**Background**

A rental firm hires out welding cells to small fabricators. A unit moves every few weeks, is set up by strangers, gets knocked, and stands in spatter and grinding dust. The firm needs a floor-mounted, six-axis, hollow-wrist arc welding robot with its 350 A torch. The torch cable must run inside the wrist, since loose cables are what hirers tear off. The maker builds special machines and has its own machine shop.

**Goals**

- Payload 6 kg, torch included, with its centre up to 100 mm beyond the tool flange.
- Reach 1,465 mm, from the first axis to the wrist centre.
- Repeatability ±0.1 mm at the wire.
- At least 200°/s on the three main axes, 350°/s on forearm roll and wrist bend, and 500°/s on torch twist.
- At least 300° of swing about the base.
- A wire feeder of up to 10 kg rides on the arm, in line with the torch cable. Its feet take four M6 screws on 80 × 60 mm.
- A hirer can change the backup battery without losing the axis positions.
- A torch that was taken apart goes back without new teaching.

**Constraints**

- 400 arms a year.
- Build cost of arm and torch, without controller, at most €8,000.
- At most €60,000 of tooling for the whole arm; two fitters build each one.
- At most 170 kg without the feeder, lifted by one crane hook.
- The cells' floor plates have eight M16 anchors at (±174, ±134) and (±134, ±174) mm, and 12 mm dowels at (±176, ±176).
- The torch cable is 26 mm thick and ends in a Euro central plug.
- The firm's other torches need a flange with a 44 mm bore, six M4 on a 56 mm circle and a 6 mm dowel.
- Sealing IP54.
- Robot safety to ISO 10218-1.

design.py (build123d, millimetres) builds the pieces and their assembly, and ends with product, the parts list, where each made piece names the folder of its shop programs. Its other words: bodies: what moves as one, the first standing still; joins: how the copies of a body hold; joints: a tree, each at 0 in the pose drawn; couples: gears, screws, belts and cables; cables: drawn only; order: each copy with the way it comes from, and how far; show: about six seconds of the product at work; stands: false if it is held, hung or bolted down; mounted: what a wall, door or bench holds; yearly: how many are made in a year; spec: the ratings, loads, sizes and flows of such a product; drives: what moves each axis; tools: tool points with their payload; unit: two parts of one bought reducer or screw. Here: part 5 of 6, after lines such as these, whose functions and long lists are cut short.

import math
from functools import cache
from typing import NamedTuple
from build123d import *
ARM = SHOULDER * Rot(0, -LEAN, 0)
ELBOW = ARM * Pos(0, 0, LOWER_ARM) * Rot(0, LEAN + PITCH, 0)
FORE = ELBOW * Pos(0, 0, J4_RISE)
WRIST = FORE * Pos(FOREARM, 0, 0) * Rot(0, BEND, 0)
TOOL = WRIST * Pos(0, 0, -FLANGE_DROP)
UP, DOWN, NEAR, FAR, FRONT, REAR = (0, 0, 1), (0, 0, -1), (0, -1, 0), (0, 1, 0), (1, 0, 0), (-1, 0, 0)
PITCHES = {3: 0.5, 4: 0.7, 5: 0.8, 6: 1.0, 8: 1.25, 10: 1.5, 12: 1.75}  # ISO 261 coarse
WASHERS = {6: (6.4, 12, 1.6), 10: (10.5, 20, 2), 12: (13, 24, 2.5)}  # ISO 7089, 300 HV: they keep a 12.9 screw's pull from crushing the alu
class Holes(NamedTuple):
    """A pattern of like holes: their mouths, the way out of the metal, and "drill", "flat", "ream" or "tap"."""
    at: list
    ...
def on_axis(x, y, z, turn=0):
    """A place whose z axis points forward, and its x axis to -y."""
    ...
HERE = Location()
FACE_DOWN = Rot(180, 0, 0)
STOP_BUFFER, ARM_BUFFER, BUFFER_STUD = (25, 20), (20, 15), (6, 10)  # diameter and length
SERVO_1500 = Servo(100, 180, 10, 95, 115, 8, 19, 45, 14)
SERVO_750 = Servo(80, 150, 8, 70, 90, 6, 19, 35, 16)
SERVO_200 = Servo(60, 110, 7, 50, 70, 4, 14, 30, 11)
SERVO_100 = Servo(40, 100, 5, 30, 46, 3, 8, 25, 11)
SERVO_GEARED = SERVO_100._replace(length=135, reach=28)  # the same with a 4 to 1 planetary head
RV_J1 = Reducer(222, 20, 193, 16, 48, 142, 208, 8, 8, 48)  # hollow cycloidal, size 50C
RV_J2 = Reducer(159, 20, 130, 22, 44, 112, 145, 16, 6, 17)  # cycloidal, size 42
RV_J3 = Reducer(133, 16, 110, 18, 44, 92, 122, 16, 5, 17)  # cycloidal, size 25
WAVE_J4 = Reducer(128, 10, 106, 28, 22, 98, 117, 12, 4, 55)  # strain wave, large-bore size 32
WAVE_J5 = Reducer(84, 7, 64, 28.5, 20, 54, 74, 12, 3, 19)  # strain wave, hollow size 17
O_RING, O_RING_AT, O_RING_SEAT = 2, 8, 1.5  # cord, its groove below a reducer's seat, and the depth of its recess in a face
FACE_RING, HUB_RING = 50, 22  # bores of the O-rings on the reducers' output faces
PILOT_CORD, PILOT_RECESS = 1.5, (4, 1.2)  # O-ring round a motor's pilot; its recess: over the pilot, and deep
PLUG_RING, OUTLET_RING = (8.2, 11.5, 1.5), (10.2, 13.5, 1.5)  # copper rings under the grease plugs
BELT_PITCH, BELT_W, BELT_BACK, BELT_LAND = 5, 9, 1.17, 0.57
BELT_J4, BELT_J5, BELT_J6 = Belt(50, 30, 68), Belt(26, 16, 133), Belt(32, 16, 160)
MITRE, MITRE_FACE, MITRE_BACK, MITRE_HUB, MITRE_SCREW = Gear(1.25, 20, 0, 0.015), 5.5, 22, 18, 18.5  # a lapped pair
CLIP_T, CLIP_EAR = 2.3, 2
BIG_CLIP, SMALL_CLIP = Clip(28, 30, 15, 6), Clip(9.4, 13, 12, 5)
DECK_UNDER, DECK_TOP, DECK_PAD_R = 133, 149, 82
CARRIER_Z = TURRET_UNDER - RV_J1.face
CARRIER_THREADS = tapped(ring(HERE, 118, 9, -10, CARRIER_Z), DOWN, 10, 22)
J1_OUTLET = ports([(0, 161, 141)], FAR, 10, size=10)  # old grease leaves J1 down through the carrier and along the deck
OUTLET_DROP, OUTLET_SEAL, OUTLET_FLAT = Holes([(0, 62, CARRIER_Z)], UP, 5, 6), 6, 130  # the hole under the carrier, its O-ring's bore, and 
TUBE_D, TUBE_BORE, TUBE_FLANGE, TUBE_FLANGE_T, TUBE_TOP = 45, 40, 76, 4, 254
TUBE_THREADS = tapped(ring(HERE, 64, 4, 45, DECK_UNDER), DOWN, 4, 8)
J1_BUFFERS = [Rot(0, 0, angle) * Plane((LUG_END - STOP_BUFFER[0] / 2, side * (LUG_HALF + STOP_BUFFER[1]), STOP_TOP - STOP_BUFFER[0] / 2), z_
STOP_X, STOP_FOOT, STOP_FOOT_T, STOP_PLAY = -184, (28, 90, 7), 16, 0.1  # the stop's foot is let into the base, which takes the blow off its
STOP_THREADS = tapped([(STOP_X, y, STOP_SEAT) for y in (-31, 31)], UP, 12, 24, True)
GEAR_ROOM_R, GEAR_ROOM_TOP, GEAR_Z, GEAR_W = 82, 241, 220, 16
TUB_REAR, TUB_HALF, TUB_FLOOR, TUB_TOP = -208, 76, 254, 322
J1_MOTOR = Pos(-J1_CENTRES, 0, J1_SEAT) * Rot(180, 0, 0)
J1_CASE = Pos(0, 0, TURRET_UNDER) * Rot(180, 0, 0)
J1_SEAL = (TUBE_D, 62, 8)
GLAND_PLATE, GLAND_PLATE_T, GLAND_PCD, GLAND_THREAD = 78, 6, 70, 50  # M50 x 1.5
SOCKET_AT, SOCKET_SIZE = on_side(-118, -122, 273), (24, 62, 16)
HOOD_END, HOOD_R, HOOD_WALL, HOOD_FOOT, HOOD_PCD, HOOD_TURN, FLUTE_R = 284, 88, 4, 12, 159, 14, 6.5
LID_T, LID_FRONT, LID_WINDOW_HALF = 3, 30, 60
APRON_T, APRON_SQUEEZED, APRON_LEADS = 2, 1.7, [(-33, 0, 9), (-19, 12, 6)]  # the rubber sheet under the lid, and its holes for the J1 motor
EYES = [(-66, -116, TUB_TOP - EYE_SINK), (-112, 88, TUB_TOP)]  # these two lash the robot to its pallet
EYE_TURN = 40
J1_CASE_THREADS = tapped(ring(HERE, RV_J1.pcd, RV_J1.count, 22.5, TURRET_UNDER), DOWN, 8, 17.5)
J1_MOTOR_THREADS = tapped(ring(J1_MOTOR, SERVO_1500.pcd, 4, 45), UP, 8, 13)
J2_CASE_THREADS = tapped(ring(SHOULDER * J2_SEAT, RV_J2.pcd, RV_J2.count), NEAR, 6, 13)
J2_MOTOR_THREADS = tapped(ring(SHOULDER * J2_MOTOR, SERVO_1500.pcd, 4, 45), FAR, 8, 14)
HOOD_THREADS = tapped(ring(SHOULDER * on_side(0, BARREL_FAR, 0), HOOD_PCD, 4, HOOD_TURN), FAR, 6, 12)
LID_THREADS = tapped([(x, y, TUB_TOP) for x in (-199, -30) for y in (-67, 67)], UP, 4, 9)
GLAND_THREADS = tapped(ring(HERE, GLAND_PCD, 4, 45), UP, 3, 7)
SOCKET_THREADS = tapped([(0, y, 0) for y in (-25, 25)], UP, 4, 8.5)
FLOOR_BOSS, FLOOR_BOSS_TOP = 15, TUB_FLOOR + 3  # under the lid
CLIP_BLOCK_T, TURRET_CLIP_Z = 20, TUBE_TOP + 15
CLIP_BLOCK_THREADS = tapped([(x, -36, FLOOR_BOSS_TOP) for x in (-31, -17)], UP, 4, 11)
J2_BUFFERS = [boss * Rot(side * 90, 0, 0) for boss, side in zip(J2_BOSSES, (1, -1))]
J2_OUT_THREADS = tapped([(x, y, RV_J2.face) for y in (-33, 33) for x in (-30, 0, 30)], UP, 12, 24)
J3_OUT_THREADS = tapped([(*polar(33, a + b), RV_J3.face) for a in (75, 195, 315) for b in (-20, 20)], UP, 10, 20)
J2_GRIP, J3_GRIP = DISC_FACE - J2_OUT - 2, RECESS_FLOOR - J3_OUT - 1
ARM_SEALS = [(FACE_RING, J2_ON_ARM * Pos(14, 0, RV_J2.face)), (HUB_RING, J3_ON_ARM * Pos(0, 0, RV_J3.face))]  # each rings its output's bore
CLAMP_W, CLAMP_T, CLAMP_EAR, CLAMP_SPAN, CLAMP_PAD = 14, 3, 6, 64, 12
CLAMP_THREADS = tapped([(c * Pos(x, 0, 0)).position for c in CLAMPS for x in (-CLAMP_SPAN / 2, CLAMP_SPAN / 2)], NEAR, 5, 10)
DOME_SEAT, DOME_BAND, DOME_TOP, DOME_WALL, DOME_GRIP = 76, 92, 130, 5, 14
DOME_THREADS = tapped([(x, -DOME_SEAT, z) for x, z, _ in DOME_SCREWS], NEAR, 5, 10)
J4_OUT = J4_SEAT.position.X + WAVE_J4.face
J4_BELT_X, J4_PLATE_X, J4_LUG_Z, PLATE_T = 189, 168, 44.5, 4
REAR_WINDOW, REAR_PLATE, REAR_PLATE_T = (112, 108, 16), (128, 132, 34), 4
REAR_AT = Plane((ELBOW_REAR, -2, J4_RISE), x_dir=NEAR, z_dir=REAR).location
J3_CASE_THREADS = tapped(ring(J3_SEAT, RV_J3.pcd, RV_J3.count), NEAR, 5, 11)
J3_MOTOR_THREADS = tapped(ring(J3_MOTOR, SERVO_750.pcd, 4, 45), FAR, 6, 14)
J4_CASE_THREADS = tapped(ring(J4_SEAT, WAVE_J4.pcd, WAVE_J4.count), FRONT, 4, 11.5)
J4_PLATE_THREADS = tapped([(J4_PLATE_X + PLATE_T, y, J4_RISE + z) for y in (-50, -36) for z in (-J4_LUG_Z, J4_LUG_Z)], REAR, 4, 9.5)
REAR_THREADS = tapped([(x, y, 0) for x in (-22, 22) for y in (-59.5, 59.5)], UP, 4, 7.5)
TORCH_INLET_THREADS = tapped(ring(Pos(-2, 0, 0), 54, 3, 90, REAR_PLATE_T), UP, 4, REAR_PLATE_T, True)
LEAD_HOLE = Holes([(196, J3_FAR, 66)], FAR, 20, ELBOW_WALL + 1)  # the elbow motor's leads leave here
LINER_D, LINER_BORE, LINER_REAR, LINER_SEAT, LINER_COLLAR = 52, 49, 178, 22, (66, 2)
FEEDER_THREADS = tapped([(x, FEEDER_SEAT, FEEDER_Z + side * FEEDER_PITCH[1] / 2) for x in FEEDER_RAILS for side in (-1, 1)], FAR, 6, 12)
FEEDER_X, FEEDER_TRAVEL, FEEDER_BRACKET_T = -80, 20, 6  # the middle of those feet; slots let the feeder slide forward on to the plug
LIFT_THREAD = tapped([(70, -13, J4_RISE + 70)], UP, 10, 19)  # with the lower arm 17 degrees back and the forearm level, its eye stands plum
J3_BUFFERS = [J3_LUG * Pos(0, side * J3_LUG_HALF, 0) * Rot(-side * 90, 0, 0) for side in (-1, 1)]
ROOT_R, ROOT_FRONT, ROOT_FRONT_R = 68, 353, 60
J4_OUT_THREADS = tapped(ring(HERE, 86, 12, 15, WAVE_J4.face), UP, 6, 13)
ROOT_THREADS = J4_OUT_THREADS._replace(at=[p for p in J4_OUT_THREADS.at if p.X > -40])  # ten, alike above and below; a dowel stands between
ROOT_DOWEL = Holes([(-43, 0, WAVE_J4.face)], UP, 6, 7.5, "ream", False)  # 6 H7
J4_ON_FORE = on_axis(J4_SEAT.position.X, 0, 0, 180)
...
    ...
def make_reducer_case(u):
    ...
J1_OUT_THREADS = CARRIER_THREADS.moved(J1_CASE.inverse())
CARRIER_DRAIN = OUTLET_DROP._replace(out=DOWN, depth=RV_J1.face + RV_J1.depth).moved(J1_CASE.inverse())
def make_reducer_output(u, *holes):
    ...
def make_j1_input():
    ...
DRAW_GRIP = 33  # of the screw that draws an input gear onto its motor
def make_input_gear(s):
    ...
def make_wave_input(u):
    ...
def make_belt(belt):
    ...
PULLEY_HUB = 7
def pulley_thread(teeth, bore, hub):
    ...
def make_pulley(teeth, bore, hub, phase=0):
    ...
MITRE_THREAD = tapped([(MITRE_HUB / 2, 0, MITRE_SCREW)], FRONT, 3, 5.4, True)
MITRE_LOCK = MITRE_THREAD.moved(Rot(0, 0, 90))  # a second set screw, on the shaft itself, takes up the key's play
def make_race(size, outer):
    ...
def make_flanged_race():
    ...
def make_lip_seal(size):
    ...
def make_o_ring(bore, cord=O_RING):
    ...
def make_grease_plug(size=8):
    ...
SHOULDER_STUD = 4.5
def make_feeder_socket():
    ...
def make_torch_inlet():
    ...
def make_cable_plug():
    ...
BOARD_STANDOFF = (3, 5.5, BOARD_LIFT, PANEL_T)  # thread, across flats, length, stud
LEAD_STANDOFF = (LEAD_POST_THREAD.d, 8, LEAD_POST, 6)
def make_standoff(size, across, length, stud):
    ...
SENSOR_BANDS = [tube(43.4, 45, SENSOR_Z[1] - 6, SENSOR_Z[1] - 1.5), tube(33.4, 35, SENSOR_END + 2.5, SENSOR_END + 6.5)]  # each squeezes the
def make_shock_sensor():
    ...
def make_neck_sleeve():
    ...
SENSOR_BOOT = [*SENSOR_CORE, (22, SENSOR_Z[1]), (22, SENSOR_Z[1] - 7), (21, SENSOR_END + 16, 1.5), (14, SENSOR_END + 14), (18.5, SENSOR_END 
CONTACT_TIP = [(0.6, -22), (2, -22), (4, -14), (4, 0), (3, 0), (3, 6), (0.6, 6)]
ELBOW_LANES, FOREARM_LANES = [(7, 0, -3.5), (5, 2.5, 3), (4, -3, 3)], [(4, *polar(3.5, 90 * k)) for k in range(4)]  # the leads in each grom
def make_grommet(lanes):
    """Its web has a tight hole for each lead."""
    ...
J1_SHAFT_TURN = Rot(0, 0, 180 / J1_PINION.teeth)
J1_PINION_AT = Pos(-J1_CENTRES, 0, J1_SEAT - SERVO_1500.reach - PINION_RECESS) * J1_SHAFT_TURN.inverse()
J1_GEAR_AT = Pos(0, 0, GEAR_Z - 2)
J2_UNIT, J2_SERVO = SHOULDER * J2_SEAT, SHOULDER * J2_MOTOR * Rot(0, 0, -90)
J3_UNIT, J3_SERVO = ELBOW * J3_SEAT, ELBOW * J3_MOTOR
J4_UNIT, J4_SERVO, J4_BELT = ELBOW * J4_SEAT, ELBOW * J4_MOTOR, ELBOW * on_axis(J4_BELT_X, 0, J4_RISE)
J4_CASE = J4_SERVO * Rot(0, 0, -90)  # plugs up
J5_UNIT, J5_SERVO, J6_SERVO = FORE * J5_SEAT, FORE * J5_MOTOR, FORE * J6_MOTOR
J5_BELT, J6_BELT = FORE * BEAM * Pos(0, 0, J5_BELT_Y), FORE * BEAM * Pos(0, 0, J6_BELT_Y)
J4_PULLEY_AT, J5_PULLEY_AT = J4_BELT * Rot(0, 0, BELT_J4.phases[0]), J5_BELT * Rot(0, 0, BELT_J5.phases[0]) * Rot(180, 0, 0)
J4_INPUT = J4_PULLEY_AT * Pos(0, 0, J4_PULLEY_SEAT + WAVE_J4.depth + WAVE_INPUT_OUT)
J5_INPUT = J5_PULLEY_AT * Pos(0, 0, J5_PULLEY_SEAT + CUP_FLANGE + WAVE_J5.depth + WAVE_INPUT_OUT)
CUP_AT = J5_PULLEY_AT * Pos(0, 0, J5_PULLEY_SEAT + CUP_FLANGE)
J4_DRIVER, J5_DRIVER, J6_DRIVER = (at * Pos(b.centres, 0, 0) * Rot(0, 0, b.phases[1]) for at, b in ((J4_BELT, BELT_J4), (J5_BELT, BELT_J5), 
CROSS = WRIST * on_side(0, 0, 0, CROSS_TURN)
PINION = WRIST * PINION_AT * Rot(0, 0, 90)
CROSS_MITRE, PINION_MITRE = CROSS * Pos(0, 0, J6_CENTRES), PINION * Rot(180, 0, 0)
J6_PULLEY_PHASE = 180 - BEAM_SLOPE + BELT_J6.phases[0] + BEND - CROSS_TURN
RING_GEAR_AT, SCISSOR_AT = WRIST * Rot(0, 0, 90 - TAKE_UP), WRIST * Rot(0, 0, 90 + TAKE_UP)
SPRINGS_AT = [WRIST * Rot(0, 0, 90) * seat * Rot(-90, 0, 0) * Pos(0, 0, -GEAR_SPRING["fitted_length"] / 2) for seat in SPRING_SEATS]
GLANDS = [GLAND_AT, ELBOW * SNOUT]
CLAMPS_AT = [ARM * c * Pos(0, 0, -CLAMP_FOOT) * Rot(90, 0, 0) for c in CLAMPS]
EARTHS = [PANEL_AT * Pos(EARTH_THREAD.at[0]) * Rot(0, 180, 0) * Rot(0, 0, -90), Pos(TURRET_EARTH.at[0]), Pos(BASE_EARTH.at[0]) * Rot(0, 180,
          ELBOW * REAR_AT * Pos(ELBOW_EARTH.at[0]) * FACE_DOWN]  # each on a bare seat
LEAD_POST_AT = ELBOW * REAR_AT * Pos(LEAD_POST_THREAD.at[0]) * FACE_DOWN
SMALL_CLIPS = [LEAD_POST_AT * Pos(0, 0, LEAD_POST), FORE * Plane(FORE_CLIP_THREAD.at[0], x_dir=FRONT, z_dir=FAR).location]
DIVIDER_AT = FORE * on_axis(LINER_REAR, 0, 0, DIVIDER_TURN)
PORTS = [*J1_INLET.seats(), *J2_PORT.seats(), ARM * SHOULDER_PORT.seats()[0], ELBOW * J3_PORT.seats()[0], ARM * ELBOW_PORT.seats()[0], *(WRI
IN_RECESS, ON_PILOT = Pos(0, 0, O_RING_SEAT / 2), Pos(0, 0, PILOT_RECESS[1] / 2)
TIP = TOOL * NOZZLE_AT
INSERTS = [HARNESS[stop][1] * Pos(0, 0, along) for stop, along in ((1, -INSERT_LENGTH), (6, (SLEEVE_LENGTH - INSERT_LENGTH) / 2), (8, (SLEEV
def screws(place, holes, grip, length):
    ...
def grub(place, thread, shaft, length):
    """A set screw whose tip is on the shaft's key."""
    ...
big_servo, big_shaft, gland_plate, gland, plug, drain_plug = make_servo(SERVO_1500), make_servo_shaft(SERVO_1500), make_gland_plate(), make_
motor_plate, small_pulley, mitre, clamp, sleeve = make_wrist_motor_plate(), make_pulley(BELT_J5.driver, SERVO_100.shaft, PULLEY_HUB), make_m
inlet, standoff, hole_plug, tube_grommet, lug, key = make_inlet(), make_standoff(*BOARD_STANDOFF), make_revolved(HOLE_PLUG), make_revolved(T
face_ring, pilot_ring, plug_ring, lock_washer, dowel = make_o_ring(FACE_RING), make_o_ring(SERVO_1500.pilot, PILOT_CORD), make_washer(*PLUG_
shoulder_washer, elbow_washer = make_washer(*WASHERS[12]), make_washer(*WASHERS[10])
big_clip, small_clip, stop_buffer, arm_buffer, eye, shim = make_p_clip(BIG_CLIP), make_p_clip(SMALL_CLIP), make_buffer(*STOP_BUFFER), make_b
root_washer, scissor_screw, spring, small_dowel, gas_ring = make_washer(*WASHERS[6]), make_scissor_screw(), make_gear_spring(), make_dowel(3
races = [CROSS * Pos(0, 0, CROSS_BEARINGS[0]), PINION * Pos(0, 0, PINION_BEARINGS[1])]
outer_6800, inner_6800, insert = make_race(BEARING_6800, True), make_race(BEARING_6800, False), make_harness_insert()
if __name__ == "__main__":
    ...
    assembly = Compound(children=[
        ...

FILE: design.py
        *screws(HERE, STOP_THREADS, STOP_FOOT_T, 40),  # Stop screw
        *[place * stop_buffer for place in J1_BUFFERS],  # Stop buffer
        OUTLET_SEAT * IN_RECESS * make_o_ring(OUTLET_SEAL),  # Outlet O-ring-1
        J1_OUTLET.seats()[0] * make_washer(*OUTLET_RING),  # Outlet ring-1
        J1_OUTLET.seats(OUTLET_RING[2])[0] * make_grease_plug(J1_OUTLET.d),  # Outlet plug-1
        Pos(0, 0, DECK_UNDER) * make_cable_tube(),  # Cable tube-1
        *[place * tube_grommet for place in (Pos(0, 0, DECK_UNDER - TUBE_FLANGE_T) * Rot(180, 0, 0), Pos(0, 0, TUBE_TOP))],  # Tube grommet
        *[place * IN_RECESS * face_ring for place in (*DECK_SEALS, ARM * ARM_SEALS[0][1])],  # Face O-ring
        *screws(HERE, TUBE_THREADS, TUBE_FLANGE_T, 10),  # Tube screw
        J1_CASE * make_reducer_output(RV_J1, J1_OUT_THREADS, CARRIER_DRAIN),  # J1 carrier-1
        *screws(HERE, CARRIER_THREADS, CARRIER_Z - DECK_UNDER, 35),  # J1 carrier screw

        HERE * make_turret(),  # Turret-1
        J1_CASE * make_reducer_case(RV_J1),  # J1 reducer-1
        J1_CASE * Pos(0, 0, -O_RING_AT) * make_o_ring(groove_root(RV_J1)),  # J1 O-ring-1
        *screws(HERE, J1_CASE_THREADS, RV_J1.flange_t, 35),  # J1 reducer screw
        J1_CASE * make_j1_input(),  # J1 input hub-1
        J1_GEAR_AT * make_centre_gear(),  # Centre gear-1
        *screws(J1_CASE, HUB_THREADS, GEAR_WEB - 2, 16),  # Centre gear screw
        Pos(0, 0, GEAR_ROOM_TOP + J1_SEAL[2] + 0.5) * Rot(180, 0, 0) * make_lip_seal(J1_SEAL),  # J1 seal-1
        Pos(0, 0, FLOOR_BOSS_TOP) * make_clip_block(),  # Clip block-1
        *screws(HERE, CLIP_BLOCK_THREADS, CLIP_BLOCK_T, 30),  # Clip block screw
        J1_MOTOR * big_servo,  # J1 motor-1
        *[place * ON_PILOT * pilot_ring for place in (J1_MOTOR, J2_SERVO)],  # Pilot O-ring
        J1_MOTOR * J1_SHAFT_TURN * big_shaft,  # J1 motor shaft-1
        J1_PINION_AT * make_j1_pinion(),  # J1 pinion-1
        J1_MOTOR * Pos(0, 0, SERVO_1500.reach) * make_washer(6.4, 24, 2),  # Pinion washer-1
        *screws(J1_MOTOR, shaft_thread(SERVO_1500), 2, 16),  # Pinion screw
        *screws(HERE, J1_MOTOR_THREADS, SERVO_1500.flange, 20),  # J1 motor screw
        Pos(0, 0, TUB_TOP + (APRON_SQUEEZED - APRON_T) / 2) * make_lid_apron(),  # Lid apron-1
        Pos(0, 0, TUB_TOP + APRON_SQUEEZED) * make_turret_lid(),  # Turret lid-1
        *screws(HERE, LID_THREADS, APRON_SQUEEZED + LID_T, 12),  # Lid screw
        *[place * Rot(0, 0, EYE_TURN) * eye for place in (*map(Pos, EYES), ELBOW * Pos(LIFT_THREAD.at[0]))],  # Lifting eye
        *[place * arm_buffer for place in (*J2_BUFFERS, *(ARM * seat for seat in J3_BUFFERS))],  # Arm buffer
        SOCKET_AT * make_feeder_socket(),  # Feeder socket-1
        *screws(SOCKET_AT, SOCKET_THREADS, 5, 12),  # Socket screw
        *[place * gland_plate for place in GLANDS],  # Gland plate
        *[screw for place in GLANDS for screw in screws(place, GLAND_THREADS, GLAND_PLATE_T, 12)],  # Gland screw
        *[place * Pos(0, 0, GLAND_PLATE_T) * gland for place in GLANDS],  # Gland
        *[place * plug_ring for place in PORTS],  # Plug ring
        *[place * Pos(0, 0, PLUG_RING[2]) * plug for place in PORTS],  # Grease plug

        J2_UNIT * make_reducer_case(RV_J2),  # J2 reducer-1
        J2_UNIT * Pos(0, 0, -O_RING_AT) * make_o_ring(groove_root(RV_J2)),  # J2 O-ring-1
        J2_UNIT * make_reducer_output(RV_J2, J2_OUT_THREADS),  # J2 output-1
        J2_UNIT * Rot(0, 0, -90) * make_input_gear(SERVO_1500),  # J2 input gear-1
        *screws(HERE, J2_CASE_THREADS, RV_J2.flange_t, 30),  # J2 reducer screw
        J2_SERVO * big_servo,  # J2 motor-1
        J2_SERVO * big_shaft,  # J2 motor shaft-1
        *screws(HERE, J2_MOTOR_THREADS, SERVO_1500.flange, 20),  # J2 motor screw
        *screws(J2_SERVO, shaft_thread(SERVO_1500), DRAW_GRIP, 45),  # J2 draw screw
        HOOD_AT * make_shoulder_hood(),  # Shoulder hood-1
        *screws(HERE, HOOD_THREADS, HOOD_FOOT, 20),  # Hood screw

        ARM * make_lower_arm(),  # Lower arm-1
        ARM * ARM_SEALS[1][1] * IN_RECESS * make_o_ring(HUB_RING),  # Hub O-ring-1
        *[ARM * seat * shoulder_washer for seat in SHOULDER_HOLES.seats()],  # Shoulder washer
        *screws(J2_UNIT, J2_OUT_THREADS, J2_GRIP + WASHERS[12][2], 45),  # Shoulder screw
        *[ARM * seat * elbow_washer for seat in ELBOW_HOLES.seats()],  # Elbow washer
        *screws(J3_UNIT, J3_OUT_THREADS, J3_GRIP + WASHERS[10][2], 40),  # Elbow screw
        *[place * Pos(0, 0, -CLAMP_W / 2) * clamp for place in CLAMPS_AT],  # Harness clamp
        *[place * Rot(0, 0, turn) * sleeve for place in CLAMPS_AT for turn in (180, 0)],  # Harness sleeve
        *[place * insert for place in INSERTS],  # Harness insert
        *screws(ARM, CLAMP_THREADS, CLAMP_EAR, 14),  # Clamp screw

        ELBOW * make_elbow_housing(),  # Elbow housing-1
        J3_UNIT * make_reducer_case(RV_J3),  # J3 reducer-1
        J3_UNIT * Pos(0, 0, -O_RING_AT) * make_o_ring(groove_root(RV_J3)),  # J3 O-ring-1
        J3_UNIT * make_reducer_output(RV_J3, J3_OUT_THREADS),  # J3 output-1
        J3_UNIT * make_input_gear(SERVO_750),  # J3 input gear-1
        *screws(ELBOW, J3_CASE_THREADS, RV_J3.flange_t, 25),  # J3 reducer screw
        J3_SERVO * make_servo(SERVO_750),  # J3 motor-1
        J3_SERVO * ON_PILOT * make_o_ring(SERVO_750.pilot, PILOT_CORD),  # J3 pilot O-ring-1
        J3_SERVO * make_servo_shaft(SERVO_750),  # J3 motor shaft-1
        *screws(ELBOW, J3_MOTOR_THREADS, SERVO_750.flange, 20),  # J3 motor screw
        *screws(J3_SERVO, shaft_thread(SERVO_750), DRAW_GRIP, 45),  # J3 draw screw
        J4_UNIT * make_reducer_case(WAVE_J4),  # J4 reducer-1
        FORE * J4_ON_FORE * make_reducer_output(WAVE_J4, J4_OUT_THREADS, ROOT_DOWEL),  # J4 output-1
        J4_INPUT * make_wave_input(WAVE_J4),  # J4 input shaft-1
        *screws(ELBOW, J4_CASE_THREADS, WAVE_J4.flange_t, 20),  # J4 reducer screw
        J4_PULLEY_AT * make_j4_pulley(),  # J4 pulley-1
        *screws(J4_INPUT, input_threads(WAVE_J4), J4_PULLEY_WEB, 12),  # J4 pulley screw
        J4_CASE * make_servo(SERVO_200),  # J4 motor-1
        J4_DRIVER * Pos(0, 0, J4_PLATE_X - J4_BELT_X) * make_servo_shaft(SERVO_200),  # J4 motor shaft-1
        J4_SERVO * make_j4_motor_plate(),  # J4 motor plate-1
        *screws(J4_SERVO, motor_threads(SERVO_200), SERVO_200.flange, 12),  # J4 motor screw
        *screws(ELBOW, J4_PLATE_THREADS, PLATE_T, 12),  # J4 plate screw
        J4_DRIVER * make_pulley(BELT_J4.driver, SERVO_200.shaft, PULLEY_HUB),  # J4 motor pulley-1
        grub(J4_DRIVER, pulley_thread(BELT_J4.driver, SERVO_200.shaft, PULLEY_HUB), SERVO_200.shaft, 10),  # Long set screw-1
        J4_BELT * make_belt(BELT_J4),  # J4 belt-1
        ELBOW * make_elbow_dome(),  # Elbow dome-1
        *screws(ELBOW, DOME_THREADS, DOME_GRIP, 22),  # Dome screw
        ELBOW * REAR_AT * make_rear_plate(),  # Rear plate-1
        *screws(ELBOW * REAR_AT, REAR_THREADS, REAR_PLATE_T, 10),  # Rear plate screw
        ELBOW * REAR_AT * Pos(-2, 0, REAR_PLATE_T) * make_torch_inlet(),  # Torch inlet-1
        *screws(ELBOW * REAR_AT, TORCH_INLET_THREADS, 5, 10),  # Torch inlet screw
        ELBOW * FEEDER_BRACKET_AT * make_feeder_bracket(),  # Feeder bracket-1
        *screws(ELBOW, FEEDER_THREADS, FEEDER_BRACKET_T, 16),  # Feeder bracket screw
        LEAD_POST_AT * make_standoff(*LEAD_STANDOFF),  # Lead post-1
        *[place * small_clip for place in SMALL_CLIPS],  # Lead clip
        *[place * Pos(0, 0, CLIP_EAR) * cap_screw(SMALL_CLIP.screw, 8) for place in SMALL_CLIPS],  # Lead clip screw
        ELBOW * LEAD_HOLE.seats()[0] * make_grommet(ELBOW_LANES),  # Elbow grommet-1
        FORE * WRIST_LEAD_HOLE.seats()[0] * make_grommet(FOREARM_LANES),  # Forearm grommet-1

        FORE * make_forearm(),  # Forearm-1
        FORE * on_axis(LINER_REAR, 0, 0) * make_j4_liner(),  # J4 liner-1
        DIVIDER_AT * make_cable_divider(),  # Cable divider-1
        FORE * FORE_DOWEL.seats(-7)[0] * make_dowel(6, 14),  # Root dowel-1
        *[FORE * seat * root_washer for seat in ROOT_HOLES.seats()],  # Root washer
        *screws(FORE * J4_ON_FORE, ROOT_THREADS, ROOT_FRONT - J4_OUT + WASHERS[6][2], 80),  # Root screw
        *[FORE * seat * hole_plug for seat in ACCESS_HOLES.seats()],  # Hole plug
        J5_UNIT * make_reducer_case(WAVE_J5),  # J5 reducer-1
        WRIST * J5_ON_WRIST * make_reducer_output(WAVE_J5, J5_OUT_THREADS),  # J5 output-1
        J5_INPUT * make_wave_input(WAVE_J5),  # J5 input shaft-1
        *screws(FORE, J5_CASE_THREADS, WAVE_J5.flange_t, 16),  # J5 reducer screw
        J5_PULLEY_AT * make_j5_pulley(),  # J5 pulley-1
        CUP_AT * make_bearing_cup(),  # Bearing cup-1
        *screws(J5_INPUT, input_threads(WAVE_J5), CUP_FLANGE + J5_PULLEY_WEB, 10),  # J5 pulley screw
        J5_SERVO * make_servo(SERVO_100),  # J5 motor-1
        J5_SERVO * Rot(0, 0, BELT_J5.phases[1]) * make_servo_shaft(SERVO_100),  # J5 motor shaft-1
        J6_SERVO * make_servo(SERVO_GEARED),  # J6 motor-1
        J6_SERVO * Rot(0, 0, BELT_J6.phases[1]) * make_servo_shaft(SERVO_GEARED),  # J6 motor shaft-1
        *[place * motor_plate for place in (J5_SERVO, J6_SERVO)],  # Wrist motor plate
        *[screw for place in (J5_SERVO, J6_SERVO) for screw in screws(place, motor_threads(SERVO_100), SERVO_100.flange, 8)],  # Wrist motor screw
        *screws(FORE, WRIST_PLATE_THREADS, PLATE_T, 12),  # Wrist plate screw
        *[place * small_pulley for place in (J5_DRIVER, J6_DRIVER)],  # Wrist motor pulley
        *[grub(place, pulley_thread(BELT_J5.driver, SERVO_100.shaft, PULLEY_HUB), SERVO_100.shaft, 5) for place in (J5_DRIVER, J6_DRIVER)],  # Short set screw
        J5_BELT * make_belt(BELT_J5),  # J5 belt-1
        J6_BELT * make_belt(BELT_J6),  # J6 belt-1
        FORE * make_side_cover(),  # Side cover-1
        *screws(FORE, COVER_THREADS, COVER_GRIP, 16),  # Cover screw

        WRIST * make_wrist_body(),  # Wrist body-1
        *screws(WRIST * J5_ON_WRIST, J5_OUT_THREADS, WRIST_ROOM_FLOOR - WRIST_FACE, 10),  # Wrist screw
        WRIST * WRIST_FACE_AT * Pos(0, 0, -WRIST_GROOVE[2] / 2) * make_o_ring(*WRIST_RING),  # Wrist O-ring-1
        CROSS * make_cross_shaft(),  # Cross shaft-1
        CROSS * Pos(0, 0, CROSS_SEAL_SEAT) * FACE_DOWN * make_lip_seal(CROSS_SEAL),  # Cross shaft seal-1
        CROSS * Pos(0, 0, J6_BELT_Y) * make_pulley(BELT_J6.driven, 8, 0, J6_PULLEY_PHASE),  # J6 pulley-1
        grub(CROSS * Pos(0, 0, J6_BELT_Y), pulley_thread(BELT_J6.driven, 8, 0), 8, 10),  # Long set screw-2
        PINION * make_pinion_shaft(),  # Pinion shaft-1
        CROSS * make_revolved(PULLEY_SPACER),  # Pulley spacer-1
        *[place * Pos(0, 0, MITRE_BACK) * shim for place in (CROSS_MITRE, PINION_MITRE)],  # Mitre shim
        *[place * key for place in (*(CROSS * k for k in CROSS_KEYS), PINION * PINION_KEY)],  # Shaft key
        *[place * mitre for place in (CROSS_MITRE, PINION_MITRE)],  # Mitre gear
        *[grub(place, MITRE_THREAD, 8, 4) for place in (CROSS_MITRE, PINION_MITRE)],  # Mitre set screw
        *[place * MITRE_LOCK.seats(8 + SLIDE_FIT - MITRE_HUB / 2)[0] * set_screw(3, 4) for place in (CROSS_MITRE, PINION_MITRE)],  # Mitre lock screw
        *[place * outer_6800 for place in races],  # Bearing 6800 outer ring
        *[place * inner_6800 for place in races],  # Bearing 6800 inner ring
        CROSS * Pos(0, 0, CROSS_BEARINGS[1]) * make_race(BEARING_688, True),  # Bearing 688 outer ring-1
        CROSS * Pos(0, 0, CROSS_BEARINGS[1]) * make_race(BEARING_688, False),  # Bearing 688 inner ring-1
        PINION * Pos(0, 0, PINION_BEARINGS[0]) * make_flanged_race(),  # Bearing F688 outer ring-1
        PINION * Pos(0, 0, PINION_BEARINGS[0]) * make_race(BEARING_688, False),  # Bearing F688 inner ring-1
        WRIST * CAP_AT * make_wrist_cap(),  # Wrist cap-1
        *screws(WRIST, CAP_THREADS, WRIST_CAP_T, 8),  # Cap screw
        WRIST * Pos(0, 0, J6_BEARING_UNDER) * make_race(J6_BEARING, True),  # J6 bearing outer ring-1
        WRIST * Pos(0, 0, J6_BEARING_UNDER) * make_race(J6_BEARING, False),  # J6 bearing inner ring-1
        WRIST * make_end_ring(),  # End ring-1
        WRIST * Pos(0, 0, RING_END) * make_lip_seal(J6_SEAL),  # J6 seal-1
        WRIST * Pos(0, 0, TOP_SEAL_SEAT) * FACE_DOWN * make_lip_seal(TOP_SEAL),  # J6 top seal-1
        *screws(WRIST, RING_THREADS, RING_SEAM - RING_END, 20),  # Ring screw
        WRIST * make_tool_flange(),  # Tool flange-1
        RING_GEAR_AT * make_ring_gear(),  # Ring gear-1
        *screws(WRIST, J6_GEAR_THREADS, RING_GEAR_WEB - FLANGE_TOP, 14),  # Ring gear screw
        SCISSOR_AT * make_scissor_gear(),  # Scissor gear-1
        *[place * spring for place in SPRINGS_AT],  # Gear spring

        *[RING_GEAR_AT * seat * scissor_screw for seat in SCISSOR_THREADS.seats()],  # Scissor screw
        WRIST * make_flange_liner(),  # Flange liner-1

        TOOL * ADAPTER_DOWEL.seats(-7)[0] * make_dowel(6, 14),  # Flange dowel-1
        TOOL * make_torch_adapter(),  # Torch adapter-1
        *screws(WRIST, TOOL_THREADS, ADAPTER_GRIP, 16),  # Adapter screw
        TOOL * make_torch_bracket(),  # Torch bracket-1
        *[TOOL * seat * dowel for seat in BRACKET_DOWELS.seats(-6)],  # Bracket dowel
        *screws(TOOL, BRACKET_THREADS, BRACKET_GRIP, 18),  # Bracket screw
        TOOL * make_torch_holder(),  # Torch holder-1
        *[TOOL * seat * dowel for seat in HOLDER_DOWELS.seats(-6)],  # Holder dowel
        *screws(TOOL, HOLDER_THREADS, LEG_GRIP, 25),  # Holder screw
        *screws(TOOL, HOLDER_PINCH, HOLDER_HOLES.depth, 22),  # Holder pinch screw
        TOOL * make_torch_stem(),  # Torch stem-1
        TOOL * make_cable_plug(),  # Cable plug-1
        TOOL * Pos(0, 0, sum(PLUG_GROOVE[1:]) / 2) * make_o_ring(PLUG_GROOVE[0], PLUG_SEAL[1]),  # Plug O-ring-1
        *screws(TOOL, STEM_LOCK, STEM_GRIP, 14),  # Cable lock screw
        TOOL * make_stem_sleeve(),  # Stem sleeve-1
        TOOL * make_stem_bush(),  # Stem bush-1
        TOOL * HOLDER_PIN.seats()[0] * make_torch_pin(),  # Torch pin-1
        TOOL * make_sensor_nut(),  # Sensor nut-1
        *[TOOL * seat * small_dowel for seat in (*STEM_DOWEL.seats(-4), *CLAMP_DOWEL.seats(-4), *NECK_PIN.seats(NECK_D / 2 - NECK_SLOT[1] + 0.1 - NECK_CLAMP[2]))],  # Torch dowel
        TOOL * make_shock_sensor(),  # Shock sensor-1
        TOOL * make_revolved(SENSOR_BOOT),  # Sensor boot-1
        TOOL * make_revolved(SENSOR_BANDS[0]),  # Upper boot band-1
        TOOL * make_revolved(SENSOR_BANDS[1]),  # Lower boot band-1
        TOOL * make_neck_clamp(),  # Neck clamp-1
        *[screw for pinch in NECK_PINCHES for screw in screws(TOOL, pinch, NECK_HOLES[0].depth, 25)],  # Neck pinch screw
        TOOL * make_swan_neck(),  # Swan neck-1
        *[TOOL * Pos(0, 0, end + side * (SPIGOT + SPIGOT_SEAT) / 2) * gas_ring for end, side in ((SENSOR_END, -1), (STEM_END, 1))],  # Neck O-ring
        TOOL * make_neck_sleeve(),  # Neck sleeve-1
        TIP * make_tip_holder(),  # Tip holder-1
        TIP * Pos(0, 0, TIP_SEAT) * make_revolved(CONTACT_TIP),  # Contact tip-1
        TIP * make_revolved(NOZZLE_BUSH),  # Nozzle bush-1
        TIP * make_revolved(BUSH_LINER),  # Nozzle bush liner-1
        TIP * make_revolved(BUSH_SHELL),  # Nozzle bush shell-1
        TIP * make_gas_nozzle(),  # Gas nozzle-1
    ])


# ======== The product
BLUE = "#0a8fe0 paint"
ALU_CAST, ALU, SHEET, GEAR_STEEL, BRASS, POM = "aluminium A356", "aluminium 6061-T6", "mild steel S235", "alloy steel 42CrMo4", "brass C360", "acetal (POM)"
SENSOR = "torch shock sensor, 24 V normally closed, 350 A through its silver-plated brass core"
INSULATOR = "nozzle insulator for a 350 A MIG torch, glass-bonded mica for 400 C between brass threads M12 x 1 and M18 x 1"


def made(name, material, finish, *threads, **more):
    listed = [t for h in threads for t in (h.threads() if isinstance(h, Holes) else [h])]
    return {name: {"folder": name.lower().replace(" ", "_"), "material": material, "finish": finish, **({"threads": listed} if listed else {}), **more}}


def bought(name, what, finish, material, grams, *threads, **more):
    listed = [t for h in threads for t in (h.threads() if isinstance(h, Holes) else [h])]
    return {name: {"bought": what, "finish": finish, "material": material, "grams": grams, **({"threads": listed} if listed else {}), **more}}


def thread(male, d, pitch, z0, z1):
    return {"male": male, "d": d, "pitch": pitch, "from": [0, 0, z0], "to": [0, 0, z1]}


def servo(axis, s, what, grams):
    what = f"AC servo motor {what}, 200 V, keyed shaft with oil seal, 24 V brake and absolute encoder"
    return bought(f"{axis} motor", what, "black paint", "aluminium", grams * 0.75) | bought(f"{axis} motor shaft", what, "bright steel", "steel", grams * 0.25, *[shaft_thread(s)] * (s.shaft > 15))


def o_ring(name, bore, cord=O_RING):
    return {name: {"bought": f"ORING {bore:.0f}x{cord:g}", "material": "rubber NBR", "finish": "black rubber"}}


def standoff_threads(size, _, length, stud):
    return thread(True, size, PITCHES[size], 0, -stud), thread(False, size, PITCHES[size], length, length - 2 * size)


def reducer(names, what, grams, *threads):
    return {k: v for name, g, finish, t in zip(names, grams, ("blackened steel", "bright steel", "bright steel"), ((), threads[:1], threads[1:])) for k, v in bought(name, what, finish, "alloy steel", g, *t).items()}


SCREWS = {  # size and count; all are class 12.9 and, but for the earth screws, go in with thread locker
    "Panel screw": ("M5x10", 6), "Inlet screw": ("M4x8", 8), "Board screw": ("M3x6", 4), "Earth screw": ("M4x8", len(EARTHS)), "Clip screw": ("M6x10", 2), "Stop screw": ("M12x40", 2), "Tube screw": ("M4x10", 4), "J1 carrier screw": ("M10x35", 9),
    "J1 reducer screw": ("M8x35", 8), "Centre gear screw": ("M5x16", 6), "Pinion screw": ("M6x16", 1), "J1 motor screw": ("M8x20", 4), "Lid screw": ("M4x12", 4), "Socket screw": ("M4x12", 2), "Gland screw": ("M3x12", 8),
    "J2 reducer screw": ("M6x30", RV_J2.count), "J2 motor screw": ("M8x20", 4), "J2 draw screw": ("M6x45", 1), "Hood screw": ("M6x20", 4), "Shoulder screw": ("M12x45", 6), "Elbow screw": ("M10x40", 6), "Clamp screw": ("M5x14", 4),
    "J3 reducer screw": ("M5x25", RV_J3.count), "J3 motor screw": ("M6x20", 4), "J3 draw screw": ("M6x45", 1), "J4 reducer screw": ("M4x20", 12), "J4 pulley screw": ("M3x12", 6), "J4 motor screw": ("M4x12", 4), "J4 plate screw": ("M4x12", 4),
    "Dome screw": ("M5x22", 4), "Rear plate screw": ("M4x10", 4), "Torch inlet screw": ("M4x10", 3), "Root screw": ("M6x80", len(ROOT_THREADS.at)), "J5 reducer screw": ("M3x16", 12), "J5 pulley screw": ("M3x10", 6), "Wrist motor screw": ("M3x8", 8),
    "Wrist plate screw": ("M4x12", 6), "Cover screw": ("M4x16", 6), "Wrist screw": ("M3x10", 8), "Cap screw": ("M3x8", 4), "Ring screw": ("M4x20", 8), "Ring gear screw": ("M3x14", 6), "Adapter screw": ("M4x16", 6),
    "Bracket screw": ("M5x18", 4), "Holder screw": ("M4x25", 2), "Holder pinch screw": ("M5x22", 1), "Neck pinch screw": ("M4x25", 2), "Clip block screw": ("M4x30", 2), "Lead clip screw": ("M5x8", 2),
    "Battery lid screw": ("M4x8", 4), "Floor screw": ("M4x8", 6), "Post screw": ("M5x16", 2), "Feeder bracket screw": ("M6x16", 4), "Cable lock screw": ("M4x14", 1)}
SCREW_FINISHES = dict.fromkeys(("Shoulder screw", "Elbow screw", "Root screw", "Ring screw", "Gland screw"), BLUE) | dict.fromkeys(("Holder pinch screw", "Neck pinch screw"), "bright steel")
COUNTS = {name: count for name, (_, count) in SCREWS.items()} | {
    "Standoff": 4, "Drain plug": 4, "Hole plug": 3, "Tube grommet": 2, "Harness clamp": 2, "Harness sleeve": 4, "Shoulder washer": 6, "Elbow washer": 6, "Holder dowel": 2, "Bracket dowel": 2, "Torch dowel": 3,
    "Root washer": len(ROOT_THREADS.at), "Stop buffer": 2, "Gear spring": SPRING_COUNT, "Scissor screw": SCISSOR_COUNT, "Neck O-ring": 2}


def copies(*names):
    """All copies of these pieces; a name with its number stands for itself."""
    return [c for n in names for c in ([n] if n.rpartition("-")[2].isdigit() else [f"{n}-{k + 1}" for k in range(COUNTS.get(n, 1))])]


def some(name, first, last):
    return [f"{name}-{k}" for k in range(first, last + 1)]


def at(place, x=0, y=0, z=0):
    return list((place * Pos(x, y, z)).position)


def way(place, direction=UP):
    return list((place * Pos(direction)).position - place.position)


def hinge(name, on, moves, place, direction=UP, **more):
    return {"name": name, "type": "hinge", "on": on, "moves": moves, "at": at(place), "axis": way(place, direction), **more}


def put(names, place=None, direction=UP, travel=60, **more):
    names = [names] if isinstance(names, str) else names
    return {"put": [c for n in names for c in ([n] if n[0] == "@" else copies(n))], **({"from": way(place, direction), "travel": travel} if place else {}), **more}


def slid(names, place, *moves):
    """Put in by several straight moves, listed from its place outward."""
    return put(names, path=[way(place, move) for move in moves])


def group(name, *steps):
    return {"group": name, "steps": list(steps)}


def plugged(n):
    """A grease port is closed."""
    return put(f"Plug ring-{n}", PORTS[n - 1], UP, 80), put(f"Grease plug-{n}", PORTS[n - 1], UP, 80)


def earthed(n):
    return [put(f"Earth {what}-{n}", EARTHS[n - 1], UP, 80) for what in ("washer", "lug", "screw")]


def cable(d, *stops, finish="black rubber"):
    """A cable through stops (body, frame, point, direction, and its lane beside that point)."""
    spots = [(body, place * Plane(tuple(point), z_dir=direction).location, lane[0] if lane else ()) for body, place, point, direction, *lane in stops]
    return {"d": d, "finish": finish, "through": [[body, at(spot, *lane), way(spot)] for body, spot, lane in spots]}


pieces = (
    made("Base", "cast iron", BLUE) | made("Turret", "ductile iron", BLUE) | made("Shoulder hood", ALU_CAST, BLUE) | made("Lower arm", ALU_CAST, BLUE) | made("Elbow housing", ALU_CAST, BLUE)
    | made("Elbow dome", ALU_CAST, BLUE) | made("Forearm", ALU_CAST, BLUE) | made("Side cover", ALU_CAST, BLUE) | made("Wrist body", ALU_CAST, BLUE) | made("End ring", ALU, BLUE)
    | made("Connector panel", SHEET, "black paint") | made("Turret lid", SHEET, BLUE) | made("Rear plate", SHEET, BLUE) | made("Wrist cap", SHEET, BLUE) | made("J4 motor plate", SHEET, "zinc steel") | made("Wrist motor plate", SHEET, "zinc steel")
    | made("Battery board", "FR4", "green plastic") | made("Stop block", "steel C45", "blackened steel") | made("Cable tube", "steel C45", "blackened steel") | made("Gland plate", ALU, BLUE, thread(False, GLAND_THREAD, 1.5, 0, GLAND_PLATE_T))
    | made("Centre gear", GEAR_STEEL, "bright steel") | made("J1 pinion", GEAR_STEEL, "bright steel") | made("Cross shaft", GEAR_STEEL, "bright steel") | made("Pinion shaft", GEAR_STEEL, "bright steel") | made("Ring gear", GEAR_STEEL, "bright steel")
    | made("Tool flange", GEAR_STEEL, "blackened steel") | made("J4 pulley", ALU, "aluminium") | made("J5 pulley", ALU, "aluminium") | made("J4 liner", POM, "white plastic") | made("Flange liner", POM, "black plastic")
    | made("Harness clamp", ALU, "aluminium") | made("Harness sleeve", POM, "black plastic") | made("Torch adapter", ALU, "aluminium") | made("Torch bracket", ALU_CAST, "grey paint") | made("Torch holder", ALU, "aluminium")
    | made("Torch stem", BRASS, "brass") | made("Stem sleeve", "phenolic laminate", "black plastic") | made("Stem bush", "phenolic laminate", "black plastic") | made("Neck clamp", BRASS, "brass")
    | made("Swan neck", "copper", "copper") | made("Tip holder", BRASS, "brass", thread(True, BUSH_BORE, NOZZLE_PITCH, BUSH_END, HOLDER_RELIEF[1])) | made("Gas nozzle", "copper", "nickel", thread(False, BUSH_D, NOZZLE_PITCH, NOZZLE_SEAT, NOZZLE_TAPPED))
    | made("Sensor nut", BRASS, "brass", thread(False, *NUT_THREAD, NUT_END, NUT_TAPPED))
    | made("Scissor gear", GEAR_STEEL, "bright steel") | made("Gear spring", "spring steel", "bright steel") | made("Bearing cup", "steel C45", "bright steel") | made("Cable divider", POM, "black plastic")
    | made("Clip block", ALU, "aluminium") | made("Lid apron", "silicone", "black rubber") | made("Torch pin", "phenolic laminate", "black plastic")
    | made("Battery lid", SHEET, "black paint") | made("Clip post", ALU, "aluminium") | made("Floor plate", SHEET, "zinc steel") | made("Feeder bracket", SHEET, BLUE) | made("Harness insert", "rubber NBR", "black rubber")
    | bought("Nozzle bush", INSULATOR, "black plastic", "glass-bonded mica", 2.6) | bought("Nozzle bush liner", INSULATOR, "brass", "brass", 3.6, thread(False, BUSH_BORE, NOZZLE_PITCH, BUSH_SEAT, BUSH_END))
    | bought("Nozzle bush shell", INSULATOR, "brass", "brass", 5.8, thread(True, BUSH_D, NOZZLE_PITCH, BUSH_END + BUSH_LIP, NOZZLE_SEAT))
    | bought("Cable plug", "power pin 16 x 50 of the torch cable, 350 A, silver-plated", "brass", "brass", 72) | o_ring("Plug O-ring", *PLUG_SEAL) | o_ring("Wrist O-ring", *WRIST_RING)
    | servo("J1", SERVO_1500, "1.5 kW, 4.8 N m, 5000 rpm, frame 100", 5600) | servo("J2", SERVO_1500, "1.5 kW, 4.8 N m, 5000 rpm, frame 100", 5600) | servo("J3", SERVO_750, "750 W, 2.4 N m, 5000 rpm, frame 80", 3100)
    | servo("J4", SERVO_200, "200 W, 0.64 N m, 6000 rpm, frame 60", 1300) | servo("J5", SERVO_100, "100 W, 0.32 N m, 6000 rpm, frame 40", 650) | servo("J6", SERVO_GEARED, "100 W, 0.32 N m, 6000 rpm, frame 40, on a 4 to 1 planetary head", 950)
    | reducer(("J1 reducer", "J1 carrier", "J1 input hub"), "cycloidal reducer, hollow, size 50C, 32.54 to 1, 490 N m", (7600, 6200, 800), J1_OUT_THREADS, HUB_THREADS)
    | reducer(("J2 reducer", "J2 output", "J2 input gear"), "cycloidal reducer, size 42, 126 to 1, 412 N m", (2300, 3750, 250), J2_OUT_THREADS)
    | reducer(("J3 reducer", "J3 output", "J3 input gear"), "cycloidal reducer, size 25, 126 to 1, 245 N m", (1400, 2170, 230), J3_OUT_THREADS)
    | reducer(("J4 reducer", "J4 output", "J4 input shaft"), "strain wave reducer, large-bore unit size 32, 50 to 1, 39 N m, bore 55", (1300, 600, 300), J4_OUT_THREADS, input_threads(WAVE_J4))
    | reducer(("J5 reducer", "J5 output", "J5 input shaft"), "strain wave reducer, sealed hollow-shaft unit size 17, 50 to 1, 16 N m, bore 19", (680, 200, 120), J5_OUT_THREADS, input_threads(WAVE_J5))
    | o_ring("J1 O-ring", groove_root(RV_J1)) | o_ring("J2 O-ring", groove_root(RV_J2)) | o_ring("J3 O-ring", groove_root(RV_J3)) | o_ring("Face O-ring", FACE_RING) | o_ring("Hub O-ring", HUB_RING)
    | o_ring("Pilot O-ring", SERVO_1500.pilot, PILOT_CORD) | o_ring("J3 pilot O-ring", SERVO_750.pilot, PILOT_CORD) | o_ring("Neck O-ring", *NECK_RING) | o_ring("Outlet O-ring", OUTLET_SEAL)
    | bought("J1 seal", "rotary shaft seal 45 x 62 x 8, type A, nbr", "black rubber", "rubber", 25) | bought("J6 seal", "rotary shaft seal 70 x 80 x 4, slim, nbr", "black rubber", "rubber", 9)
    | bought("J6 top seal", "rotary shaft seal 45 x 52 x 4, slim, nbr", "black rubber", "rubber", 5) | bought("Cross shaft seal", "rotary shaft seal 12 x 19 x 3, slim, nbr", "black rubber", "rubber", 1)
    | {k: v for axis, b in (("J4", BELT_J4), ("J5", BELT_J5), ("J6", BELT_J6)) for k, v in bought(f"{axis} belt", f"timing belt HTD 5M, 9 wide, endless, {b.teeth * BELT_PITCH} long", "black rubber", "rubber", round(0.15 * b.teeth), flexible=True).items()}
    | bought("J4 motor pulley", "timing pulley HTD 5M, 30 teeth, 9 mm belt, bore 14 with keyway", "aluminium", "aluminium 6061", 75, pulley_thread(BELT_J4.driver, SERVO_200.shaft, PULLEY_HUB))
    | bought("Wrist motor pulley", "timing pulley HTD 5M, 16 teeth, 9 mm belt, bore 8 with keyway", "aluminium", "aluminium 6061", 18, pulley_thread(BELT_J5.driver, SERVO_100.shaft, PULLEY_HUB))
    | bought("J6 pulley", "timing pulley HTD 5M, 32 teeth, 9 mm belt, bore 8 with keyway, no hub", "blackened steel", "steel C45", 180, pulley_thread(BELT_J6.driven, 8, 0))
    | bought("Mitre gear", "mitre gear, module 1.25, 20 teeth, bore 8 with keyway and two M3 threads, hardened, ground and lapped as a pair, backlash 0.02 to 0.04", "bright steel", "alloy steel", 24, MITRE_THREAD, MITRE_LOCK)
    | bought("Shaft key", "parallel key DIN6885 A 2 x 2 x 10, steel C45", "bright steel", "steel C45", 0.3) | bought("Pulley spacer", "distance sleeve 8 x 10 x 6.5", "bright steel", "steel", 1.4)
    | bought("Mitre shim", "precision shim ring 8 x 10 x 2, hardened, in steps of 0.02", "ground steel", "steel", 0.4)
    | bought("Scissor screw", "slotted pan head screw with shoulder DIN923 M3, shoulder 4 x 4", "bright steel", "steel", 1.1, thread(True, 3, PITCHES[3], 0, -SHOULDER_STUD))
    | {k: v for race, grams in (("outer", 2.8), ("inner", 1.6)) for k, v in bought(f"Bearing F688 {race} ring", "flanged ball bearing F688, 8 x 16 x 5, flange 18 x 1.1", "ground steel", "bearing steel", grams).items()}
    | {f"Bearing {n} {race} ring": {"bought": f"BEARING {n}"} for n in (6800, 688) for race in ("outer", "inner")}
    | bought("J6 bearing outer ring", "crossed roller bearing 60 x 90 x 13, split outer ring, 24.3 kN", "ground steel", "bearing steel", 173) | bought("J6 bearing inner ring", "crossed roller bearing 60 x 90 x 13, split outer ring, 24.3 kN", "ground steel", "bearing steel", 127)
    | bought("Power inlet", "heavy connector size 16B, modular: 6 poles 690 V 40 A, 8 poles 400 V 16 A, 17 poles 250 V 10 A and earth, keyed, in its bulkhead housing", "grey paint", "aluminium", 260) | bought("Signal inlet", "heavy connector size 16B, 72 poles, 250 V 10 A, keyed, in its bulkhead housing", "grey paint", "aluminium", 250)
    | bought("Feeder socket", "keyed panel socket for the wire feeder, 10 poles, 48 V 6 A, with cap", "black plastic", "PA6-GF30", 35) | bought("Torch inlet", "Euro central plug of the torch cable, 350 A, with its union nut, on an insulated flange", "black plastic", "brass", 260)
    | bought("Standoff", "male-female hexagon standoff M3 x 10 + 4", "brass", "brass", 2, *standoff_threads(*BOARD_STANDOFF)) | bought("Earth lug", "bare ring terminal 2.5 mm2, M4", "tin", "copper", 1.4)
    | bought("P-clip", "cable clamp 28, rubber-lined steel band 15 wide, long leg, M6", "zinc steel", "steel", 20)
    | bought("Gland", "brass cable gland M50 x 1.5, for a sealing insert 39 x 20", "nickel", "brass", 190, thread(True, GLAND_THREAD, 1.5, 0, -7)) | bought("Elbow grommet", "rubber grommet for a 20 hole, its web punched 7, 5 and 4", "black rubber", "rubber", 3)
    | bought("Forearm grommet", "rubber grommet for a 20 hole, its web punched four times 4", "black rubber", "rubber", 3) | bought("Drain plug", "sintered bronze filter disc 8 x 5, pores of 0.05", "brass", "sintered bronze", 1.4)
    | bought("Lid label", "self-adhesive aluminium sign 48 x 80 x 0.5, printed: Press the emergency stop before you open this lid. Leave the controller on", "#f5c400 paint", "aluminium", 5)
    | bought("Lifting eye", "eye bolt DIN580 M10, 230 kg, zinc-plated", "zinc steel", "steel", 110, thread(True, 10, 1.5, 0, -17)) | bought("Grease plug", "screw plug DIN908 M8x1, steel, hexagon socket 4", "blackened steel", "steel", 5, thread(True, 8, 1, -PLUG_RING[2], -8))
    | bought("Earth washer", "serrated lock washer DIN6798 A4.3", "zinc steel", "steel", 0.14) | bought("Tube grommet", "push-in polyamide bushing for the end of a 40 bore", "black plastic", "PA6", 4)
    | bought("Lead clip", "cable clamp 9, rubber-lined steel band 12 wide, M5", "zinc steel", "steel", 6) | bought("Lead post", "male-female hexagon standoff M5 x 20 + 6", "brass", "brass", 9, *standoff_threads(*LEAD_STANDOFF))
    | {k: v for name, (d, length), grams in (("Stop buffer", STOP_BUFFER, 22), ("Arm buffer", ARM_BUFFER, 12))
       for k, v in bought(name, f"polyurethane stop buffer {d} x {length}, 92 Shore A, on a steel plate with a stud M6 x 10", "black rubber", "rubber", grams, thread(True, BUFFER_STUD[0], 1, 0, -BUFFER_STUD[1])).items()}
    | bought("Outlet plug", "screw plug DIN908 M10x1, steel, hexagon socket 5", "blackened steel", "steel", 7, thread(True, J1_OUTLET.d, 1, -OUTLET_RING[2], -8)) | bought("Outlet ring", "sealing ring DIN7603 A 10 x 13.5 x 1.5", "copper", "copper", 0.8)
    | bought("Plug ring", "sealing ring DIN7603 A 8 x 11.5 x 1.5", "copper", "copper", 0.7) | {"Shoulder washer": {"bought": "ISO7089 M12", "finish": BLUE}, "Elbow washer": {"bought": "ISO7089 M10", "finish": BLUE}}
    | bought("Hole plug", "snap-in hole plug 13", "#0a8fe0 plastic", "PP", 1) | bought("Pinion washer", "shaft end washer 6.4 x 24 x 2", "zinc steel", "steel", 7)
    | bought("Shock sensor", SENSOR, "aluminium", "aluminium", 330, thread(True, *NUT_THREAD, STEM_END, SENSOR_Z[0]))
    | bought("Upper boot band", SENSOR, "chrome", "stainless steel", 2.5) | bought("Lower boot band", SENSOR, "chrome", "stainless steel", 1.7)
    | bought("Sensor boot", SENSOR, "black rubber", "rubber", 12) | bought("Neck sleeve", "silicone insulating sleeve 16 x 19", "black rubber", "silicone", 11)
    | bought("Contact tip", "contact tip M6 x 28 for 1.2 mm wire", "copper", "copper", 8, thread(True, 6, 1, 0, 6))
    | {"Root dowel": {"bought": "ISO2338 6x14"}, "Bracket dowel": {"bought": "ISO2338 4x12"}, "Torch dowel": {"bought": "ISO2338 3x8"}, "Root washer": {"bought": "ISO7089 M6", "finish": BLUE}}
    | {"Flange dowel": {"bought": "ISO2338 6x14"}, "Holder dowel": {"bought": "ISO2338 4x12"}, "Long set screw": {"bought": "ISO4026 M4x10"}, "Short set screw": {"bought": "ISO4026 M4x5"}, "Mitre set screw": {"bought": "ISO4026 M3x4"}, "Mitre lock screw": {"bought": "ISO4026 M3x4"}}
    | {name: {"bought": f"ISO4762 {size}", "finish": SCREW_FINISHES.get(name, "blackened steel")} for name, (size, _) in SCREWS.items()})

bodies = {
    "base": copies("Base"),
    "turret": copies("Turret", *some("Drain plug", 1, 3), "J1 reducer", "J1 O-ring", "J1 reducer screw", "J1 seal", "Clip block", "Clip block screw", "P-clip-2", "Clip screw-2", "J1 motor", "J1 motor screw", "Lid apron", "Turret lid", "Lid screw", *some("Lifting eye", 1, 2),
                     "Feeder socket", "Socket screw", "Gland plate-1", *some("Gland screw", 1, 4), "Gland-1", "Harness insert-1", *some("Arm buffer", 1, 2),
                     *some("Grease plug", 1, 2), *some("Plug ring", 1, 2), *some("Pilot O-ring", 1, 2), "Earth lug-2", "Earth washer-2", "Earth screw-2", "J2 reducer", "J2 O-ring", "J2 reducer screw", "J2 motor", "J2 motor screw", "Shoulder hood", "Hood screw"),
    "J1 input": copies("J1 input hub", "Centre gear", "Centre gear screw"),
    "J1 rotor": copies("J1 motor shaft", "J1 pinion", "Pinion washer", "Pinion screw"),
    "J2 rotor": copies("J2 motor shaft", "J2 input gear", "J2 draw screw"),
    "lower arm": copies("Lower arm", "J2 output", "Face O-ring-3", "Shoulder washer", "Shoulder screw", "Plug ring-3", "Grease plug-3", "J3 output", "Hub O-ring", "Elbow washer", "Elbow screw", "Plug ring-5", "Grease plug-5",
                        "Harness clamp", "Harness sleeve", *some("Harness insert", 2, 3), "Clamp screw", *some("Arm buffer", 3, 4), "Earth lug-4", "Earth washer-4", "Earth screw-4"),
    "elbow": copies("Elbow housing", "J3 reducer", "J3 O-ring", "J3 reducer screw", "J3 motor", "J3 motor screw", "J4 reducer", "J4 reducer screw", "J4 motor", "J4 motor plate", "J4 motor screw", "J4 plate screw", "J4 belt", "Elbow dome", "Dome screw",
                    "Gland plate-2", *some("Gland screw", 5, 8), "Gland-2", "Rear plate", "Rear plate screw", "Torch inlet", "Torch inlet screw", "Elbow grommet", "J3 pilot O-ring", "Plug ring-4", "Grease plug-4",
                    "Lead post", "Lead clip-1", "Lead clip screw-1", "Harness insert-4", "Feeder bracket", "Feeder bracket screw", "Lifting eye-3", "Earth lug-5", "Earth washer-5", "Earth screw-5"),
    "J3 rotor": copies("J3 motor shaft", "J3 input gear", "J3 draw screw"),
    "J4 input": copies("J4 input shaft", "J4 pulley", "J4 pulley screw"),
    "J4 rotor": copies("J4 motor shaft", "J4 motor pulley", "Long set screw-1"),
    "forearm": copies("Forearm", "J4 output", "J4 liner", "Cable divider", "Root dowel", "Root washer", "Root screw", "Hole plug", "Forearm grommet", "Lead clip-2", "Lead clip screw-2",
                      "J5 reducer", "J5 reducer screw", "J5 motor", "J6 motor", *some("Wrist motor plate", 1, 2), "Wrist motor screw", "Wrist plate screw", "J5 belt", "J6 belt", "Side cover", "Cover screw"),
    "J5 input": copies("J5 input shaft", "J5 pulley", "J5 pulley screw", "Cross shaft seal", "Bearing cup", "Bearing 6800 outer ring-1", "Bearing 688 outer ring"),
    "J5 rotor": copies("J5 motor shaft", "Wrist motor pulley-1", "Short set screw-1"),
    "J6 rotor": copies("J6 motor shaft", "Wrist motor pulley-2", "Short set screw-2"),
    "wrist": copies("Wrist body", "J5 output", "Wrist O-ring", "Wrist screw", "Bearing 6800 outer ring-2", "Bearing F688 outer ring", "Wrist cap", "Cap screw", "J6 bearing outer ring", "End ring", "J6 seal", "J6 top seal", "Ring screw",
                    *some("Grease plug", 6, 7), *some("Plug ring", 6, 7)),
    "cross shaft": copies("Cross shaft", *some("Shaft key", 1, 2), "J6 pulley", "Long set screw-2", "Mitre gear-1", "Mitre shim-1", "Mitre set screw-1", "Mitre lock screw-1", "Pulley spacer", "Bearing 6800 inner ring-1", "Bearing 688 inner ring"),
    "pinion shaft": copies("Pinion shaft", "Shaft key-3", "Mitre gear-2", "Mitre shim-2", "Mitre set screw-2", "Mitre lock screw-2", "Bearing 6800 inner ring-2", "Bearing F688 inner ring"),
    "flange": copies("Tool flange", "J6 bearing inner ring", "Ring gear", "Ring gear screw", "Flange liner", "Scissor gear", "Gear spring", "Scissor screw",  # the scissor gear stands on the pinion's flank
                     "Bracket dowel", "Torch pin", "Torch dowel", "Sensor nut", "Upper boot band", "Lower boot band", "Cable plug", "Plug O-ring", "Nozzle bush liner", "Nozzle bush shell",
                     "Flange dowel", "Torch adapter", "Adapter screw", "Torch bracket", "Bracket screw", "Torch holder", "Holder dowel", "Holder screw", "Holder pinch screw", "Torch stem", "Cable lock screw",
                     "Stem sleeve", "Stem bush", "Shock sensor", "Sensor boot", "Neck clamp", "Neck pinch screw", "Swan neck", "Neck O-ring", "Neck sleeve", "Tip holder", "Contact tip", "Nozzle bush", "Gas nozzle")}
